We build belt conveyors, fans and farm machinery, and we buy the flange bearing units that carry their light shafts. We want a two-bolt flange bearing unit of our own for a 20 mm shaft, bolted to the outside of a machine wall.

1. **Volume and cost:** 100,000 a year, at a works cost of 4.50 euros or less.
2. **Shaft:** 20 mm h7, plain soft steel with no shoulder, flat or keyway. The fitter fixes it from the outer side with one small hand tool.
3. **Wall:** flat, with two M10 bolts 90 mm apart, tightened to 35 N m. Each bolt may be 0.5 mm out of place. Nothing may reach behind the wall's face.
4. **Room:** 125 mm along the bolt line and 75 mm across it, centred on the shaft, and 40 mm out from the wall, everything included.
5. **Working load:** 1.5 kN radial at 600 rpm for 15,000 hours, reached by nine units in ten.
6. **Peak loads:** 4 kN radial in any direction, and 1 kN along the shaft either way.
7. **Speed:** up to 3,000 rpm on lightly loaded fans.
8. **Mounting error:** walls are up to 2 degrees out of square with the shaft.
9. **Surroundings:** dust, chaff and splashed water, -15 to 70 °C.
10. **Greasing:** in place, with our guns, whose couplers fit DIN 71412 cone heads. The greasing point stays clean between services, with no loose piece to lose.
11. **Repair:** the worn running part is changed by hand and the rest stays in use. Customers must be able to buy that part from other makers.
12. **Maker:** a bearing works with its own foundry. Its castings don't fill reliably below 3.5 mm of wall, and each casting gets one chucking on the lathe.

**Design reasoning**

## What the loads ask of the bearing

600 rpm for 15,000 hours is 540 million turns at 1.5 kN. A greased plain bush would rub at 0.63 m/s and, with friction of 0.1, make 0.1 × 1,500 × 0.63 = 94 W of heat. That is too much for a unit this small, so I use a deep-groove ball bearing, which also takes thrust both ways.

Eight 7.94 mm balls on a 34 mm circle give:

- **Dynamic rating:** 1.3 × 59.2 × 8^(2/3) × 7.94^1.8 = 12.8 kN.
- **Life:** (12.8 / 1.5)³ = 621 million turns, or 17,300 hours.
- **Static rating:** 13.1 × 8 × 7.94² = 6.6 kN.

Life goes with the square of the ball count, so seven balls would last only 13,200 hours. Nine wouldn't go in: bunched, they span 216 degrees between the end centres, against 189 for eight.

## Taking up a crooked wall

The outer ring is a 47 mm sphere in a spherical seat, so the whole insert swivels to the shaft. Other makers must be able to supply the insert, so it keeps the ISO 9628 sizes for a 20 mm shaft: sphere 47 mm, outer ring 17 mm wide, inner ring 31 mm long.

The raceway centre lies 15 mm from the wall. The inner ring then ends 2.3 mm short of the wall's face and 33.3 mm out from it.

| Choice | Taken | Rejected, and why |
|---|---|---|
| Holding the insert | One-piece seat with two loading slots | Split housing: more screws and a second machined casting, against the cost aim |
| Housing metal | Grey iron | Aluminium: 50 K of warming opens the seat 47 × 11e-6 × 50 = 0.026 mm more than the ring grows, and the fit is only 0.01 mm tight |
| Gripping the shaft | Two set screws in the inner ring | Eccentric collar: one more turned piece, with a screw of its own, against the cost aim |
| Keeping dirt out | Rubbing lip behind a spinning shield | Shield alone: its 0.3 mm gap lets water through |

## Getting a sphere into a closed seat

The seat narrows to 44.2 mm at the back and about 43.6 mm at the front, so the 47 mm sphere can't leave square-on. Two opposite slots in the back, 21.5 mm wide and 51.6 mm across, let the insert in edgewise. They run 15.5 mm deep, just past the seat's middle. The insert is then levered round 90 degrees, and a worn one comes out the same way.

The nominal fit is 0.01 mm tight, so friction holds the insert where it is set. Tolerances spread this from 0.025 mm tight to 0.011 mm loose, so rings and housings are paired by swivel torque. A 2 mm straight band round the seat's middle gives the gauge a cylinder to read.

A spring pin in the outer ring stands 1.4 mm proud inside one slot. It stops the ring creeping round after about 23 degrees either way from the slot's middle.

## Gripping a plain shaft

Two M6 × 0.75 cup-point screws sit 120 degrees apart and push the shaft against the far side of the bore. At 4.5 N m each presses with about 4.5 / (0.2 × 0.006) = 3.75 kN. Three contacts at friction 0.15 hold 1.7 kN along the shaft.

The ring is hardened only at the raceway and lip tracks, so the threads don't turn brittle.

## Grease in, dirt out

The nipple screws into the side of the boss. Grease enters a 2.5 mm wide groove round the seat, then a 1.2 mm hole in the outer ring, 4.2 mm from the raceway centre. The groove feeds the hole wherever the ring has turned. At 2 degrees of tilt about 1.0 mm of the hole's width is still open.

On each side a nitrile lip presses on the inner ring with 0.25 mm of interference. It leans outward so that old grease can lift it. A steel slinger spins in front of it.

## The flange

The holes are 12 mm, which leaves 1 mm round an M10 bolt. The bolt pads are 11 mm thick and the web beside them 7.5 mm. Behind the pads, next to the boss, a 3 mm pocket leaves 8 mm of iron. The wall outside the loading slots is about 4 mm, above the foundry's 3.5 mm.

The mounting face, seat and grease groove are all reached from the back, so one chucking cuts them true to each other.

## Pieces and how they are made

| Piece | Material | Process, and what it asks |
|---|---|---|
| Housing | Cast iron | Sand cast over a core, turned, drilled, tapped, painted; 1.5 to 2 degrees of draft |
| Outer ring | Bearing steel 100Cr6 | Forged, turned, drilled soft, hardened, ground, raceway honed |
| Inner ring | Bearing steel 100Cr6 | Turned from tube, tapped, locally hardened, ground, raceway honed |
| Cage half (2) | Steel DC01, 0.6 mm | Stamped and wave pressed; rivet holes pierced after forming |
| Seal carrier (2) | Steel DC01, 0.4 mm | Drawn, pierced, phosphated for the rubber |
| Seal (2) | Rubber NBR | Compression moulded on its carrier, which keeps a bare rim for the mould |
| Slinger (2) | Steel DC01, 0.5 mm | Stamped, collar sized, blackened |
| Dust cap | LDPE | Injection moulded; even 0.8 mm walls, side core for the eye |

Bought parts are the balls, rivets, set screws, spring pin and grease nipple.

## Order of assembly

1. Match rings and balls by gauge. Push the inner ring off centre, feed in the balls, then centre the ring and space them.
2. Lay in both cage halves and close eight rivets.
3. Grease, lay in the seals and roll their rims into the outer ring's grooves.
4. Press on the slingers and the stop pin.
5. Slide the insert edgewise into its paired housing, with the pin trailing, and lever it square.
6. Start the set screws, then screw the nipple in through the cap's eye.

## Check against the brief

| Need | Verdict |
|---|---|
| 1. Cost | Not costed: piece prices and process times must be summed against 4.50 euros before release. Served by one plain casting, pressed small parts and bought standard items |
| 2. Shaft | Met: 20 mm H7 bore, one 3 mm key from the outer side |
| 3. Wall | Met: 1 mm round each bolt; insert 2.3 mm clear of the wall's face, 1.8 mm at 2 degrees |
| 4. Room | Met: 113 mm long, at most 34 mm from the axis across (cap shut), 34 mm out at full tilt |
| 5. Life | Not shown for dust and water. The basic rating gives 17,300 hours against 15,000, but takes the grease as clean. The grease must be chosen and ISO 281's factor for film and dirt worked out |
| 6. Radial peak | Bearing met at 6.6 kN. The bolts hold 2 × 17.5 kN × 0.15 = 5.2 kN by friction on a clean face. Housing and set screws to be tested |
| 6. Thrust | To be tested: screws estimated at 1.7 kN |
| 7. Speed | To be tested for heat; the lips rub at 4.6 m/s |
| 8. Mounting error | Met: room for 3 degrees |
| 9. Surroundings | Sealing to be tested. The cap sets the upper limit, about 80 °C; nitrile and LDPE stay flexible at -15 °C |
| 10. Greasing | Met: DIN 71412 head, captive cap |
| 11. Repair | Sizes met. Our paired insert swivels out by hand when new: at most 10 N m, or 40 N on a 250 mm bar. After long service, with rust in the seat, this is to be tested. Another maker's insert isn't paired to the seat, so its swivel torque is to be tested, and so is whether its grease hole meets the groove |
| 12. Maker | Met: walls about 4 mm and up, one chucking |

These are the weak spots, the first still open:

- The slots remove the rear half of the seat on the bolt line. A load that way rests on two front lands, about 2 and 3.3 mm wide, so their pressure at 4 kN must be worked out, and this is the direction to test first.
- At 3 degrees only about half the grease hole is open.
- The set screws mark the shaft and push it slightly off centre.
- The cap's strap takes a set and serves only as a tether.

design.py (build123d, millimetres) builds the pieces and their assembly, and ends with product, the parts list, where each made piece names the folder of its shop programs. Its other words: bodies: what moves as one, the first standing still; joins: how the copies of a body hold; joints: a tree, each at 0 in the pose drawn; holds_by: the pair that keeps a setting, or hand, or load; flexible: thin and springy; stops: copies that meet at the end of a range; couples: gears, screws, belts and cables; order: each copy with the way it comes from, and how far; show: about six seconds of the product at work; stands: false if it is held, hung or bolted down; mounted: what a wall, door or bench holds; set: formed after fitting; comes_out: pulls right out; planet: wheels on a carrier; part_of: the larger machine; limbs: a latch, tab or flap that bends as part of its piece; yearly: how many are made in a year; spec: the ratings, loads, sizes and flows of such a product; turn: leaves its place by turning; aside: pushed off its place meanwhile; fills: oil, gas, sand, potting or vacuum in a vessel, not drawn; tolerances: datums, sizes and fits that matter, by piece.

FILE: design.py
"""Two-bolt oval flange bearing unit, size UCFL204."""
import math

from build123d import *


# Housing: z from the mounting face, bolts on x
LENGTH, WIDTH, HEIGHT = 113, 60, 25.5
BOLT_SPAN, BOLT_HOLE, CENTRE = 90, 12, 15  # ISO 3228, FL204
END_R = (LENGTH - BOLT_SPAN) / 2
WEB, PAD, BOSS_TOP = 7.5, 11, 24.8
DRAFT, SET_BACK = 1.5, 0.15  # boss and pads rise just inside the flange's outline
EDGE_R, WEB_FILLET, BOSS_FILLET = 1, 2, 3
EDGE_BREAK = 0.4  # round the mounting face and at both mouths of the bolt holes
PANEL_IN, PANEL_OUT, PANEL_ARC, PANEL_SLOPE = 24, 29.1, 72, 15
RELIEF_D, RELIEF_WIDE, RELIEF_DEEP, RELIEF_SLOPE = 50, 27, 1.7, 40  # the mouth is cut back inside each panel
SPHERE, MOUTH = 47, 45.8
SEAT = SPHERE - 0.01  # tight, so that friction holds the insert where it is set
SEAT_BAND = 2  # a straight relief round the seat's middle, cut in the sphere's finishing pass; the seat is gauged on it
BACK_MOUTH = 44.2  # a land that breaks the seat's rear edge
RECESS, RECESS_DEEP, CORE_DRAFT = 50, 6.5, 2
POCKET_LENGTH, POCKET_END_R, POCKET_DEEP = 70, 10, 3
SLOT_SPAN, SLOT_WIDE, SLOT_DEEP = 51.6, 21.5, 15.5  # loading slots
GROOVE_D, GROOVE_WIDE = 48, 2.5  # grease groove
GREASE_OFFSET = 4.2
PORT_Z, PORT_ANGLE, PORT_SEAT = CENTRE + GREASE_OFFSET, 129, 29
PORT_D, PORT_PITCH = 6, 1  # M6, for a DIN 71412 nipple
SPOT_FACE = 11

# Insert: z from the middle of the raceway, set screws toward +z
BORE, LAND, INNER_LENGTH, INNER_BACK = 20, 29, 31, 12.7  # ISO 9628, UC204
INNER_FRONT = INNER_LENGTH - INNER_BACK
LAND_CHAMFER, BORE_CHAMFER = 0.9, 0.7
OUTER_WIDE, OUTER_MOUTH, OUTER_CORNER = 17, 41, 0.5
SHOULDER, LEAD_IN = 39, 0.2
SEAL_Z, SEAL_GROOVE, SEAL_WIDE = 6, 41.8, 1.5
BALLS, BALL_D, BALL_CIRCLE = 8, 7.94, 34  # 5/16 inch balls
RACE_R, RADIAL_PLAY = 4.15, 0.02
INNER_RACE_R = 4.1  # closer than the outer groove: ISO 76 and ISO 281 rate it up to 0.52 ball diameters
INNER_RACE = BALL_CIRCLE - BALL_D - RADIAL_PLAY / 2
OUTER_RACE = BALL_CIRCLE + BALL_D + RADIAL_PLAY / 2
GREASE_HOLE = 1.2
PIN_D, PIN_LENGTH, PIN_WALL, PIN_SLIT = 1.5, 3, 0.3, 0.2  # a spring pin as creep stop
PIN_ANGLE, PIN_FOOT, PIN_Z = 10, 21.6, -3.9  # off the middle of its slot, so that it trails as the insert goes in
CAGE_T, CAGE_WIDE, POCKET_R, CAGE_BEND = 0.6, 3.6, BALL_D / 2 + 0.15, 0.6
RIVET_D, RIVET_HOLE, RIVET_HEAD, RIVET_HEAD_HIGH = 1.2, 1.3, 2.1, 0.7
CARRIER_T, CARRIER_BEND, CARRIER_IN = 0.4, 0.4, 36.4  # a cup whose rim is rolled into the outer ring's groove
CARRIER_DRAWN, CARRIER_HIGH = OUTER_MOUTH - 0.2, 2  # the cup as it goes in
SEAL_OUT, SEAL_WRAP = 38.4, 0.5  # the rubber covers the carrier and wraps its inner edge
SEAL_T = 0.8
LIP_SQUEEZE, LIP_KNEE, LIP_Z = 0.25, 15.3, 6.5
LIP_R = LAND / 2 - LIP_SQUEEZE
SLINGER_T, SLINGER_BEND, SLINGER_OUT, SLINGER_BEAD = 0.5, 0.5, 40.4, 36.4
SLINGER_BORE = LAND - 0.07  # its collar turns inward; it is pressed on until the tool lands on the ring's face
COLLAR_Z, RIM_Z, BEAD_Z = 7.7, 8.4, 10.2
SCREW_D, SCREW_PITCH, SCREW_LENGTH, SCREW_KEY = 6, 0.75, 6, 3  # M6 x 0.75; the cup's locking knurl is drawn plain
SCREW_Z, SCREW_ANGLE, SCREW_SPREAD = INNER_FRONT - 4.7, 12, 120

# Nipple and cap: z along the port
NIPPLE_THREAD, NIPPLE_AF, NIPPLE_HEX, NIPPLE_HIGH = 5.5, 7, 2, 8  # its DIN 158 taper thread is drawn parallel
NIPPLE_HEAD, NIPPLE_NECK, NIPPLE_TIP, NIPPLE_BORE = 6.5, 4.9, 4, 2  # the 6.5 bead of DIN 71412
STAND_OFF = 1  # the taper locks in the iron with the hexagon this high, clear of the cap's eye
CAP_T = 0.8  # 5
EYE_D, EYE_HOLE = 10.5, PORT_D - 0.1
STRAP_WIDE, STRAP_FLAT, STRAP_R, STRAP_CURL, STRAP_END = 2.8, 5.5, 15.5, 72, 4.8
CUP_HIGH, CUP_FLANGE, CUP_TAB = 6.6, 9, 1
CUP_BEAD, CUP_BEAD_Z = 0.15, 4.2  # snaps behind the nipple's head

# Pose and travel
AXIS_Z = WIDTH / 2
ALIGN, CREEP = 3, 23  # degrees each way: swivel, and from the middle of the slot until the stop pin meets its wall
CAP_SWING, CAP_SHUT = 22, 180 - STRAP_CURL


def diamond(middle_r, end_r, span):
    """Two round ends, span apart, joined to a middle circle by tangents."""
    slope = math.asin((middle_r - end_r) / (span / 2))
    x, y = middle_r / math.sin(slope), middle_r / math.cos(slope)
    with BuildSketch() as outline:
        Polygon((x, 0), (0, y), (-x, 0), (0, -y))
        fillet(outline.vertices().group_by(Axis.X)[1], middle_r)
        fillet(outline.vertices().filter_by_position(Axis.Y, -1, 1), end_r)
    return outline.sketch


def housing_body():
    """The outside of the casting."""
    with BuildPart() as body:
        with BuildSketch():
            SlotCenterToCenter(BOLT_SPAN, 2 * (END_R - SET_BACK))
        extrude(amount=PAD, taper=DRAFT)
        fillet(body.edges().group_by(Axis.Z)[-1], EDGE_R)
        with BuildSketch():
            Circle(WIDTH / 2 - SET_BACK)
        extrude(amount=BOSS_TOP, taper=DRAFT)
        fillet([e for e in body.edges(Select.NEW) if e.center().Z > 1], BOSS_FILLET)
        fillet(body.edges().group_by(Axis.Z)[-1], EDGE_R)
        Box(2 * LENGTH, 2 * WIDTH, WEB, align=(Align.CENTER, Align.CENTER, Align.MIN))
        web = body.faces().filter_by(Plane.XY).sort_by(Axis.Z)[1]
        fillet(web.inner_wires()[0].edges(), WEB_FILLET)
        with BuildSketch():
            add(diamond(WIDTH / 2, END_R, BOLT_SPAN))
        extrude(amount=HEIGHT, taper=DRAFT, mode=Mode.INTERSECT)
        fillet([e for e in body.edges(Select.NEW) if e.bounding_box().min.Z > 1], EDGE_R)
        with BuildSketch(Plane.XY.offset(BOSS_TOP - EDGE_R)) as panel:
            Circle(PANEL_OUT)
            Circle(PANEL_IN, mode=Mode.SUBTRACT)
            Polygon((0, 0), *[Vector(WIDTH, 0).rotate(Axis.Z, s * PANEL_ARC / 2) for s in (-1, 1)], align=None, mode=Mode.INTERSECT)
            fillet(panel.vertices(), EDGE_R)
        mirror(extrude(amount=HEIGHT - BOSS_TOP + EDGE_R, taper=PANEL_SLOPE), Plane.YZ)
        fillet(body.edges().group_by(Axis.Z)[-1], EDGE_R / 2)
        with BuildPart(mode=Mode.SUBTRACT) as relief:
            with BuildSketch(Plane.XY.offset(HEIGHT)) as outline:
                Circle(RELIEF_D / 2)
                Rectangle(WIDTH, RELIEF_WIDE, mode=Mode.INTERSECT)
                fillet(outline.vertices().filter_by(lambda v: abs(v.Y) > 1), BOSS_FILLET)
            extrude(amount=-RELIEF_DEEP, taper=RELIEF_SLOPE)
            fillet(relief.edges().group_by(Axis.Z)[0], WEB_FILLET)
    return body.part


def housing_hollow():
    """The recess, loading slots and lightening pocket cored into the back."""
    with BuildPart() as hollow:
        with BuildSketch():
            add(diamond(SPHERE / 2, POCKET_END_R, POCKET_LENGTH - 2 * POCKET_END_R))
        extrude(amount=POCKET_DEEP, taper=CORE_DRAFT)
        fillet(hollow.edges().group_by(Axis.Z)[-1], WEB_FILLET)
        with BuildSketch():
            Circle(RECESS / 2)
        extrude(amount=RECESS_DEEP, taper=CORE_DRAFT)
        fillet(hollow.edges().group_by(Axis.Z)[-1], WEB_FILLET)
        with BuildSketch() as slots:
            Circle(SLOT_SPAN / 2)
            Rectangle(WIDTH, SLOT_WIDE, mode=Mode.INTERSECT)
            fillet(slots.vertices().filter_by(lambda v: abs(v.Y) > 1), BOSS_FILLET)
        extrude(amount=SLOT_DEEP, taper=CORE_DRAFT)
        fillet(hollow.edges().group_by(Axis.Z)[-1], WEB_FILLET)
    return hollow.part


def radial(angle, radius, z):
    """A plane that looks outward from the z axis."""
    out = Vector(1, 0).rotate(Axis.Z, angle)
    return Plane(out * radius + Vector(0, 0, z), x_dir=out.rotate(Axis.Z, 90), z_dir=out)


PORT = radial(PORT_ANGLE, PORT_SEAT, PORT_Z)
GREASE_INLET = radial(PORT_ANGLE, SPHERE / 2, GREASE_OFFSET)
PIN_SEAT = radial(PIN_ANGLE, PIN_FOOT, PIN_Z)
SCREW_SEATS = [radial(a, LAND / 2, SCREW_Z) for a in (0, -SCREW_SPREAD)]
BALL_PLACES = PolarLocations(BALL_CIRCLE / 2, BALLS).locations
RIVET_PLACES = PolarLocations(BALL_CIRCLE / 2, BALLS, 180 / BALLS).locations
CUP = Pos(STRAP_FLAT, 0, STRAP_R) * Rot(0, -STRAP_CURL, 0) * Pos(STRAP_END, 0, -STRAP_R)
CUP_TRAVEL = Vector(0, 0, STAND_OFF + NIPPLE_HIGH + CAP_T) - CUP.position
STRAP_POLE = CUP.position + CUP_TRAVEL.rotate(Axis.Y, -STRAP_CURL / 2) / (2 * math.sin(math.radians(CAP_SHUT / 2)))


def make_housing():
    with BuildPart() as housing:
        add(housing_body())
        add(housing_hollow(), mode=Mode.SUBTRACT)
        with BuildSketch(Plane.XZ):
            with Locations((0, CENTRE)):
                Circle(SEAT / 2)
                Rectangle(SEAT, SEAT_BAND)
            split(bisect_by=Plane.YZ)
        revolve(mode=Mode.SUBTRACT)
        Cylinder(BACK_MOUTH / 2, 2 * CENTRE, mode=Mode.SUBTRACT)
        with BuildSketch(Plane.XY.offset(BOSS_TOP)):
            Circle(MOUTH / 2)
        extrude(amount=-4, taper=45, mode=Mode.SUBTRACT)
        with Locations((0, 0, PORT_Z)):
            Cylinder(GROOVE_D / 2, GROOVE_WIDE, mode=Mode.SUBTRACT)
        with GridLocations(BOLT_SPAN, 0, 2, 1):
            Hole(BOLT_HOLE / 2)
        mouths = housing.edges(Select.LAST).group_by(Axis.Z)[-1]
        chamfer(housing.faces().sort_by(Axis.Z)[0].edges() + mouths, EDGE_BREAK)
        with Locations(PORT.offset(1)):
            CounterBoreHole(PORT_D / 2, SPOT_FACE / 2, 1, depth=9)
    return housing.part


def make_outer_ring():
    with BuildPart() as ring:
        with BuildSketch(Plane.XZ) as section:
            Circle(SPHERE / 2)
            with Locations((SHOULDER / 2, 0)):
                Rectangle(SPHERE, OUTER_WIDE, align=(Align.MIN, Align.CENTER), mode=Mode.INTERSECT)
            fillet(section.vertices().group_by(Axis.X)[1], OUTER_CORNER)
            with Locations((OUTER_RACE / 2 - RACE_R, 0)):
                Circle(RACE_R, mode=Mode.SUBTRACT)
            face, mouth = OUTER_WIDE / 2, OUTER_MOUTH / 2
            recess = Polygon((0, SEAL_Z), (SEAL_GROOVE / 2, SEAL_Z), (SEAL_GROOVE / 2, SEAL_Z + SEAL_WIDE),
                             (mouth, SEAL_Z + SEAL_WIDE), (mouth, face - LEAD_IN), (mouth + LEAD_IN, face), (0, face),
                             align=None, mode=Mode.SUBTRACT)
            mirror(recess, Plane.XZ, mode=Mode.SUBTRACT)
        revolve()
        with Locations(GREASE_INLET):
            Hole(GREASE_HOLE / 2, (SPHERE - BALL_CIRCLE) / 2)
        with Locations(PIN_SEAT.offset(PIN_LENGTH)):
            Hole(PIN_D / 2, PIN_LENGTH)
    return ring.part


def make_inner_ring():
    with BuildPart() as ring:
        with BuildSketch(Plane.XZ) as section:
            with Locations((BORE / 2, -INNER_BACK)):
                Rectangle((LAND - BORE) / 2, INNER_LENGTH, align=Align.MIN)
            chamfer(section.vertices().group_by(Axis.X)[-1], LAND_CHAMFER)
            chamfer(section.vertices().group_by(Axis.X)[0], BORE_CHAMFER)
            with Locations((INNER_RACE / 2 + INNER_RACE_R, 0)):
                Circle(INNER_RACE_R, mode=Mode.SUBTRACT)
        revolve()
        with Locations(*SCREW_SEATS):
            Hole(SCREW_D / 2, SCREW_LENGTH)
    return ring.part


def make_ball():
    with BuildPart() as ball:
        Sphere(BALL_D / 2)
    return ball.part


def cage_form(skin):
    """All that lies under the cage's inner (0) or outer (CAGE_T) skin."""
    with BuildPart() as form:
        with Locations((0, 0, skin)):
            Cylinder(BALL_CIRCLE, BALL_D, align=(Align.CENTER, Align.CENTER, Align.MAX))
        with Locations(*BALL_PLACES):
            Sphere(POCKET_R + skin)
        fillet(form.edges(Select.NEW), CAGE_BEND + CAGE_T - skin)
    return form.part


def make_cage_half():
    with BuildPart() as cage:
        with BuildSketch():
            Circle((BALL_CIRCLE + CAGE_WIDE) / 2)
            Circle((BALL_CIRCLE - CAGE_WIDE) / 2, mode=Mode.SUBTRACT)
            with Locations(*RIVET_PLACES):
                Circle(RIVET_HOLE / 2, mode=Mode.SUBTRACT)
        extrude(amount=BALL_D)
        add(cage_form(CAGE_T), mode=Mode.INTERSECT)
        add(cage_form(0), mode=Mode.SUBTRACT)
    return cage.part


def make_rivet():
    with BuildPart() as rivet:
        with BuildSketch(Plane.XZ):
            Ellipse(RIVET_HEAD / 2, RIVET_HEAD_HIGH)
            Rectangle(RIVET_HEAD, RIVET_HEAD, align=Align.MIN, mode=Mode.INTERSECT)
            Rectangle(RIVET_D / 2, CAGE_T, align=(Align.MIN, Align.MAX))
        revolve()
        mirror(about=Plane.XY.offset(-CAGE_T))
    return rivet.part


def make_seal_carrier(outside=SEAL_GROOVE, high=SEAL_WIDE):
    rim, web = (outside - CARRIER_T) / 2, SEAL_Z + CARRIER_T / 2
    with BuildPart() as carrier:
        with BuildSketch(Plane.XZ):
            with BuildLine():
                FilletPolyline((CARRIER_IN / 2, web), (rim, web), (rim, SEAL_Z + high), radius=CARRIER_BEND + CARRIER_T / 2)
            trace(line_width=CARRIER_T)
        revolve()
    return carrier.part


def make_seal():
    back, front, root = SEAL_Z - SEAL_T, SEAL_Z + CARRIER_T + SEAL_T, CARRIER_IN / 2
    with BuildPart() as seal:
        with BuildSketch(Plane.XZ):
            with BuildLine():  # the lip bends along its length and leans outward, so that old grease can lift it
                Polyline((root, back), (LIP_KNEE, back), (LIP_R, LIP_Z))
                offset(amount=SEAL_T, side=Side.RIGHT)
            make_face()
            Polygon((root - SEAL_WRAP, back), (root, back), (root + SEAL_T, SEAL_Z), (SEAL_OUT / 2, SEAL_Z + CARRIER_T),
                    (SEAL_OUT / 2, front), (root - SEAL_WRAP, front), align=None)
        revolve()
        add(make_seal_carrier(), mode=Mode.SUBTRACT)
    return seal.part


def make_slinger():
    bore, bead, t = SLINGER_BORE / 2, SLINGER_BEAD / 2, SLINGER_T
    with BuildPart() as slinger:
        with BuildSketch(Plane.XZ):
            with BuildLine():
                FilletPolyline((bore + t / 2, COLLAR_Z), (bore + t / 2, BEAD_Z - t / 2), (bead - t / 2, BEAD_Z - t / 2),
                               (bead - t / 2, RIM_Z - t / 2), (SLINGER_OUT / 2, RIM_Z - t / 2), radius=SLINGER_BEND + t / 2)
            trace(line_width=t)
        revolve()
    return slinger.part


def make_set_screw():
    with BuildPart() as screw:
        Cylinder(SCREW_D / 2, SCREW_LENGTH, align=(Align.CENTER, Align.CENTER, Align.MAX))
        chamfer(screw.edges().group_by(Axis.Z)[-1], 0.5)
        chamfer(screw.edges().group_by(Axis.Z)[0], 1.2)
        with BuildSketch():
            RegularPolygon(SCREW_KEY / 2, 6, major_radius=False)
        extrude(amount=-2.5, mode=Mode.SUBTRACT)
        with Locations((0, 0, -SCREW_LENGTH)):
            Cone(1.5, 0, 0.9, align=(Align.CENTER, Align.CENTER, Align.MIN), mode=Mode.SUBTRACT)
    return screw.part


def make_stop_pin():
    with BuildPart() as pin:
        Cylinder(PIN_D / 2, PIN_LENGTH, align=(Align.CENTER, Align.CENTER, Align.MIN))
        chamfer(pin.edges().filter_by(GeomType.CIRCLE), PIN_WALL / 2)
        Hole(PIN_D / 2 - PIN_WALL)
        Box(PIN_D, PIN_SLIT, PIN_LENGTH, align=(Align.MIN, Align.CENTER, Align.MIN), mode=Mode.SUBTRACT)
    return pin.part


def make_grease_nipple():
    head, neck, top = NIPPLE_HEAD / 2, NIPPLE_NECK / 2, NIPPLE_HIGH
    with BuildPart() as nipple:
        with BuildSketch(Plane.XZ) as section:
            Polygon((0, -NIPPLE_THREAD), (PORT_D / 2 - 0.6, -NIPPLE_THREAD), (PORT_D / 2, 0.6 - NIPPLE_THREAD),
                    (PORT_D / 2, 0), (NIPPLE_AF, 0), (head, NIPPLE_HEX), (neck, NIPPLE_HEX + 1), (neck, top - 3.8),
                    (head, top - 3.2), (head, top - 2), (NIPPLE_TIP / 2, top), (0, top), align=None)
            fillet([v for v in section.vertices() if v.X > 0 and v.Y > NIPPLE_HEX], 0.9)
        revolve()
        with BuildSketch():
            RegularPolygon(NIPPLE_AF / 2, 6, major_radius=False)
        extrude(amount=top, both=True, mode=Mode.INTERSECT)
        Hole(NIPPLE_BORE / 2)  # the passage past its check ball and spring
    return nipple.part


def make_dust_cap():
    bore, lean = NIPPLE_HEAD / 2, 0.06
    with BuildPart() as cap:
        with BuildSketch(Plane.XZ):
            with BuildLine():
                flat = Line((0, CAP_T / 2), (STRAP_FLAT, CAP_T / 2))
                curl = JernArc(flat @ 1, flat % 1, STRAP_R - CAP_T / 2, STRAP_CURL)
                PolarLine(curl @ 1, STRAP_END, STRAP_CURL)
            trace(line_width=CAP_T)
        extrude(amount=STRAP_WIDE / 2, both=True)
        Cylinder(EYE_D / 2, CAP_T, align=(Align.CENTER, Align.CENTER, Align.MIN))
        with BuildSketch(Plane.XY.offset(CAP_T)):  # grips the thread; tapered for a side core that is square to the cup
            Circle(EYE_HOLE / 2)
        extrude(amount=-CAP_T, taper=STRAP_CURL - DRAFT - 90, mode=Mode.SUBTRACT)
        with BuildSketch(CUP):  # the flange runs out into a tab for the thumb
            SlotCenterPoint((CUP_TAB / 2, 0), (CUP_TAB, 0), CUP_FLANGE)
        extrude(amount=CAP_T)
        with BuildSketch(CUP * Plane.XZ.location):
            Polygon((bore - lean, CAP_T), (bore + CAP_T + lean, CAP_T), (bore + CAP_T - lean, CUP_HIGH), (bore + CAP_T / 4, CUP_HIGH),
                    (bore - CUP_BEAD, CUP_BEAD_Z), (bore, CUP_BEAD_Z - 3 * CUP_BEAD), align=None)
        revolve(axis=CUP.z_axis)
    return cap.part


UNIT = Location((0, 0, AXIS_Z), (90, 0, 0))
INSERT = UNIT * Pos(0, 0, CENTRE)
SIDES = [INSERT, INSERT * Rot(180, 0, 0)]
ROTOR = INSERT * Rot(0, 0, SCREW_ANGLE)
SCREWS = [ROTOR * seat.offset(SCREW_LENGTH - (LAND - BORE) / 2).location for seat in SCREW_SEATS]
PIN = INSERT * PIN_SEAT.location
NIPPLE = UNIT * PORT.offset(STAND_OFF).location
CAP = UNIT * PORT.location * Rot(0, 0, -CAP_SWING)

if __name__ == "__main__":
    housing, outer_ring, inner_ring, ball = make_housing(), make_outer_ring(), make_inner_ring(), make_ball()
    cage_half, rivet, seal_carrier, seal = make_cage_half(), make_rivet(), make_seal_carrier(), make_seal()
    slinger, set_screw, stop_pin = make_slinger(), make_set_screw(), make_stop_pin()
    grease_nipple, dust_cap = make_grease_nipple(), make_dust_cap()
    assembly = Compound(children=[
        UNIT * housing,  # Housing-1
        INSERT * outer_ring,  # Outer ring-1
        ROTOR * inner_ring,  # Inner ring-1
        *[INSERT * place * ball for place in BALL_PLACES],  # Ball
        *[side * cage_half for side in SIDES],  # Cage half
        *[INSERT * place * Pos(0, 0, CAGE_T) * rivet for place in RIVET_PLACES],  # Rivet
        *[side * seal_carrier for side in SIDES],  # Seal carrier
        *[side * seal for side in SIDES],  # Seal
        *[side * slinger for side in SIDES],  # Slinger
        *[place * set_screw for place in SCREWS],  # Set screw
        PIN * stop_pin,  # Stop pin-1
        NIPPLE * grease_nipple,  # Grease nipple-1
        CAP * dust_cap,  # Dust cap-1
    ])


def at(place):
    return list(place.position)


def way(place):
    return list(place.z_axis.direction)


FRONT, MIDDLE = [0, -1, 0], at(INSERT)
CAGE_RATIO = (1 - BALL_D / BALL_CIRCLE) / 2
BALL_RATIO = -CAGE_RATIO * (BALL_CIRCLE + BALL_D) / BALL_D
OFF_CENTRE = (SHOULDER - LAND) / 2 - 0.1
TURN = [-CREEP - PIN_ANGLE, CREEP - PIN_ANGLE]
EACH = range(1, BALLS + 1)
RIVETS = [f"Rivet-{n}" for n in EACH]

product = {
    "name": "Two-bolt flange bearing unit UCFL204",
    "yearly": 100000,
    "part_of": "conveyor",
    "stands": False,
    "mounted": ["Housing-1"],
    "pieces": {
        "Housing": {"folder": "housing", "material": "cast iron", "finish": "#17507c paint"},  # EN-GJL-200; back, seat and holes are bare
        "Outer ring": {"folder": "outer_ring", "material": "bearing steel 100Cr6", "finish": "bright steel"},
        "Inner ring": {"folder": "inner_ring", "material": "bearing steel 100Cr6", "finish": "bright steel"},
        "Cage half": {"folder": "cage_half", "material": "steel DC01", "finish": "bright steel"},
        "Seal carrier": {"folder": "seal_carrier", "material": "steel DC01", "finish": "bright steel", "set": True},
        "Seal": {"folder": "seal", "material": "rubber NBR", "finish": "black rubber"},
        "Slinger": {"folder": "slinger", "material": "steel DC01", "finish": "blackened steel"},
        "Dust cap": {"folder": "dust_cap", "material": "LDPE", "finish": "#e8e8e8 plastic", "flexible": True},  # translucent
        "Stop pin": {"bought": f"slotted spring pin {PIN_D} x {PIN_LENGTH}, heavy duty", "material": "spring steel",
                     "finish": "oiled spring steel", "grams": 0.025, "flexible": True},
        "Ball": {"bought": f"BALL {BALL_D}"},  # ISO 3290 G10, one gauge to a bearing
        "Rivet": {"bought": f"RIVET {RIVET_D}x{2 * CAGE_T}"},
        "Set screw": {"bought": "hexagon socket set screw M6x0.75 x 6, knurled cup point, 45H", "material": "alloy steel",
                      "finish": "blackened steel", "grams": 0.9,
                      "threads": [{"male": True, "d": SCREW_D, "pitch": SCREW_PITCH, "from": [0, 0, 0], "to": [0, 0, -SCREW_LENGTH]}]},
        "Grease nipple": {"bought": "grease nipple M6, taper thread, short straight cone head, with check ball and spring",
                          "material": "zinc steel", "finish": "zinc steel", "grams": 2.6,
                          "threads": [{"male": True, "d": PORT_D, "pitch": PORT_PITCH, "from": [0, 0, 0], "to": [0, 0, -NIPPLE_THREAD]}]},
    },
    "bodies": {
        "housing": ["Housing-1", "Grease nipple-1", "Dust cap-1"],
        "outer": ["Outer ring-1", "Stop pin-1", "Seal-1", "Seal-2", "Seal carrier-1", "Seal carrier-2"],
        "inner": ["Inner ring-1", "Slinger-1", "Slinger-2"],
        "cage": ["Cage half-1", "Cage half-2", *RIVETS],
        **{f"ball {n}": [f"Ball-{n}"] for n in EACH},
        **{f"screw {n}": [f"Set screw-{n}"] for n in (1, 2)},
    },
    "joins": [
        ["Stop pin-1", "Outer ring-1", "press"],
        *[[f"Seal-{n}", f"Seal carrier-{n}", "overmould"] for n in (1, 2)],
        *[[f"Seal carrier-{n}", "Outer ring-1", "crimp"] for n in (1, 2)],
        *[[f"Slinger-{n}", "Inner ring-1", "press"] for n in (1, 2)],
    ],
    "joints": [
        {"name": "align", "type": "ball", "on": "housing", "moves": "outer", "at": MIDDLE, "axis": FRONT,
         "range": {"tilt": [-ALIGN, ALIGN], "lean": [-ALIGN, ALIGN], "turn": TURN}, "holds_by": ["Outer ring-1", "Housing-1"]},
        {"name": "shaft", "type": "hinge", "on": "outer", "moves": "inner", "at": MIDDLE, "axis": FRONT},
        {"name": "orbit", "type": "hinge", "on": "outer", "moves": "cage", "at": MIDDLE, "axis": FRONT},
        *[{"name": f"roll {n}", "type": "hinge", "on": "cage", "moves": f"ball {n}", "at": at(INSERT * place), "axis": FRONT}
          for n, place in enumerate(BALL_PLACES, 1)],
        # At 0 the screws touch the host's shaft, which stops them as they bite
        *[{"name": f"lock {n}", "type": "screw", "on": "inner", "moves": f"screw {n}", "at": at(place), "axis": way(place),
           "pitch": SCREW_PITCH, "range": [-180, 2400], "comes_out": True} for n, place in enumerate(SCREWS, 1)],
    ],
    "stops": [{"joint": "align.turn", "at": end, "between": ["Stop pin-1", "Housing-1"]} for end in TURN],
    # The strap bends along its length; one turn about its pole puts the cup square on the nipple
    "limbs": [{"name": "cap", "of": "Dust cap-1", "box": [[STRAP_POLE.X + CAP_T, -EYE_D, 0], [30, EYE_D, 30]],
               "at": at(CAP * Pos(STRAP_POLE)), "axis": way(CAP * Rot(90, 0, 0)), "range": [0, CAP_SHUT]}],
    "couples": [
        {"follows": "orbit", "drive": "shaft", "ratio": CAGE_RATIO, "friction": True, "planet": True, "between": ["Ball-1", "Inner ring-1"]},
        *[{"follows": f"roll {n}", "drive": "shaft", "ratio": BALL_RATIO, "friction": True, "planet": True,
           "between": [f"Ball-{n}", "Inner ring-1"]} for n in EACH],
    ],
    "order": [
        # The rubber is moulded onto its carrier, not pushed on
        *[{"group": f"seal {n}", "steps": [{"put": [f"Seal carrier-{n}"]}, {"put": [f"Seal-{n}"], "from": way(side), "travel": 10}]}
          for n, side in enumerate(SIDES, 1)],
        {"group": "insert", "steps": [
            {"put": ["Outer ring-1"]},  # rings and balls come as a gauged and matched set
            {"put": ["Inner ring-1"], "from": FRONT, "travel": 30},
            # The balls stay bunched until the inner ring is sprung to the centre
            *[{"put": [f"Ball-{n}"], "turn": {"at": MIDDLE, "axis": FRONT, "angle": (5 - n) * 360 / BALLS},
               "aside": {"Inner ring-1": [OFF_CENTRE, 0, 0]}, "path": [[OFF_CENTRE / 2, 0, 0], [0, -30, 0]]}
              for n in (1, 2, 8, 3, 7, 4, 6, 5)],
            *[{"put": [f"Cage half-{n}"], "from": way(side), "travel": 25} for n, side in enumerate(SIDES, 1)],
            {"put": RIVETS, "from": FRONT, "travel": 25},  # drawn closed; the second head is upset in place
            *[{"put": [f"@seal {n}"], "from": way(side), "travel": 20} for n, side in enumerate(SIDES, 1)],
            *[{"put": [f"Slinger-{n}"], "from": way(side), "travel": 20} for n, side in enumerate(SIDES, 1)],
            {"put": ["Stop pin-1"], "from": way(PIN), "travel": 10},
        ]},
        {"put": ["Housing-1"]},
        {"put": ["@insert"], "turn": {"at": MIDDLE, "axis": [1, 0, 0], "angle": -90}, "path": [[0, 2, 0], [0, 2, -1], [0, 40, 0]]},
        *[{"put": [f"Set screw-{n}"], "from": way(place), "travel": 15} for n, place in enumerate(SCREWS, 1)],
        {"put": ["Dust cap-1"], "from": way(NIPPLE), "travel": 15},
        {"put": ["Grease nipple-1"], "from": way(NIPPLE), "travel": 25},
    ],
    "show": [
        {"move": {"align.tilt": ALIGN, "lock 1": 540, "lock 2": 540}, "seconds": 0.8},
        {"move": {"align.tilt": -ALIGN}, "seconds": 0.8},
        {"move": {"align.tilt": 0, "lock 1": -90, "lock 2": -90, "cap": CAP_SHUT}, "seconds": 1},
        {"move": {"shaft": 720}, "seconds": 3.5, "steady": True},
    ],
    "fills": [{"in": "Outer ring-1", "of": "grease", "litres": 0.002}],
    "tolerances": {
        # The seat is 47 M7, sphere and band alike, on a ring of 47 h5; they are paired to a swivel torque of 2 to 10 N m
        "Housing": {"general": "ISO 2768-mK", "datums": [[LENGTH / 2 - 3, 0, 0], [0, SEAT / 2, CENTRE]],
                    "features": [{"at": [0, SEAT / 2, CENTRE], "size": [-0.015, 0.01], "position": 0.2, "ra": 1.6},
                                 {"at": at(PORT.location * Pos(NIPPLE_AF / 2, 0, 0)), "place": 0.05},
                                 *[{"at": [s * BOLT_SPAN / 2, 0, PAD / 2], "size": "H12", "position": 0.2} for s in (-1, 1)]]},
        # Drawing notes for the curved faces, which are gauged on a comparator against master rings:
        # the outer ring's sphere is h5, Ra 0.4; the raceways are JS5 (outer) and js5 (inner), Ra 0.05, in position within 0.01
        # and round within 0.002; they are sorted in steps of 0.002 and matched with the balls to ISO 5753 C3, 0.013 to 0.028;
        # the inner groove's radius is held to +0.02, -0
        "Outer ring": {"general": "ISO 2768-fH", "datums": [[0, OUTER_MOUTH / 2 + OUTER_CORNER, -OUTER_WIDE / 2]],
                       "features": [{"at": at(GREASE_INLET.offset(-2).location), "d": GREASE_HOLE, "position": 0.2}]},
        "Inner ring": {"general": "ISO 2768-fH", "datums": [[(BORE + LAND) / 4, 0, -INNER_BACK], [0, BORE / 2, 0]],
                       "features": [{"at": [0, BORE / 2, 0], "size": "H7", "ra": 0.8},
                                    *[{"at": [0, LAND / 2, s * LIP_Z], "size": "h6", "ra": 0.4} for s in (-1, 1)]]},
        "Slinger": {"datums": [[0, (LAND + SLINGER_BEAD) / 4, BEAD_Z]],
                    "features": [{"at": [0, SLINGER_BORE / 2, RIM_Z], "size": [-0.03, 0.035]}]},
    },
    "spec": {
        "mates": [["Housing-1", "UCFL 204"], ["Housing-1", "M6"]],
        "size": [LENGTH, CENTRE + INNER_FRONT, None],
        "grams": 430,
        "rpm": 5300,
        "celsius": [-20, 100],
        "loads": [{"on": "Inner ring-1", "newtons": 6600, "way": [0, 0, -1], "at": MIDDLE},
                  {"on": "Inner ring-1", "newtons": 1320, "way": FRONT, "at": MIDDLE}],
        "flows": [{"of": "grease", "bar": 0.5, "in": at(NIPPLE * Pos(0, 0, NIPPLE_HIGH - 1)), "bore": 1,
                   "out": at(INSERT * radial(PORT_ANGLE, SHOULDER / 2 - 0.3, GREASE_OFFSET).location)}],
    },
}
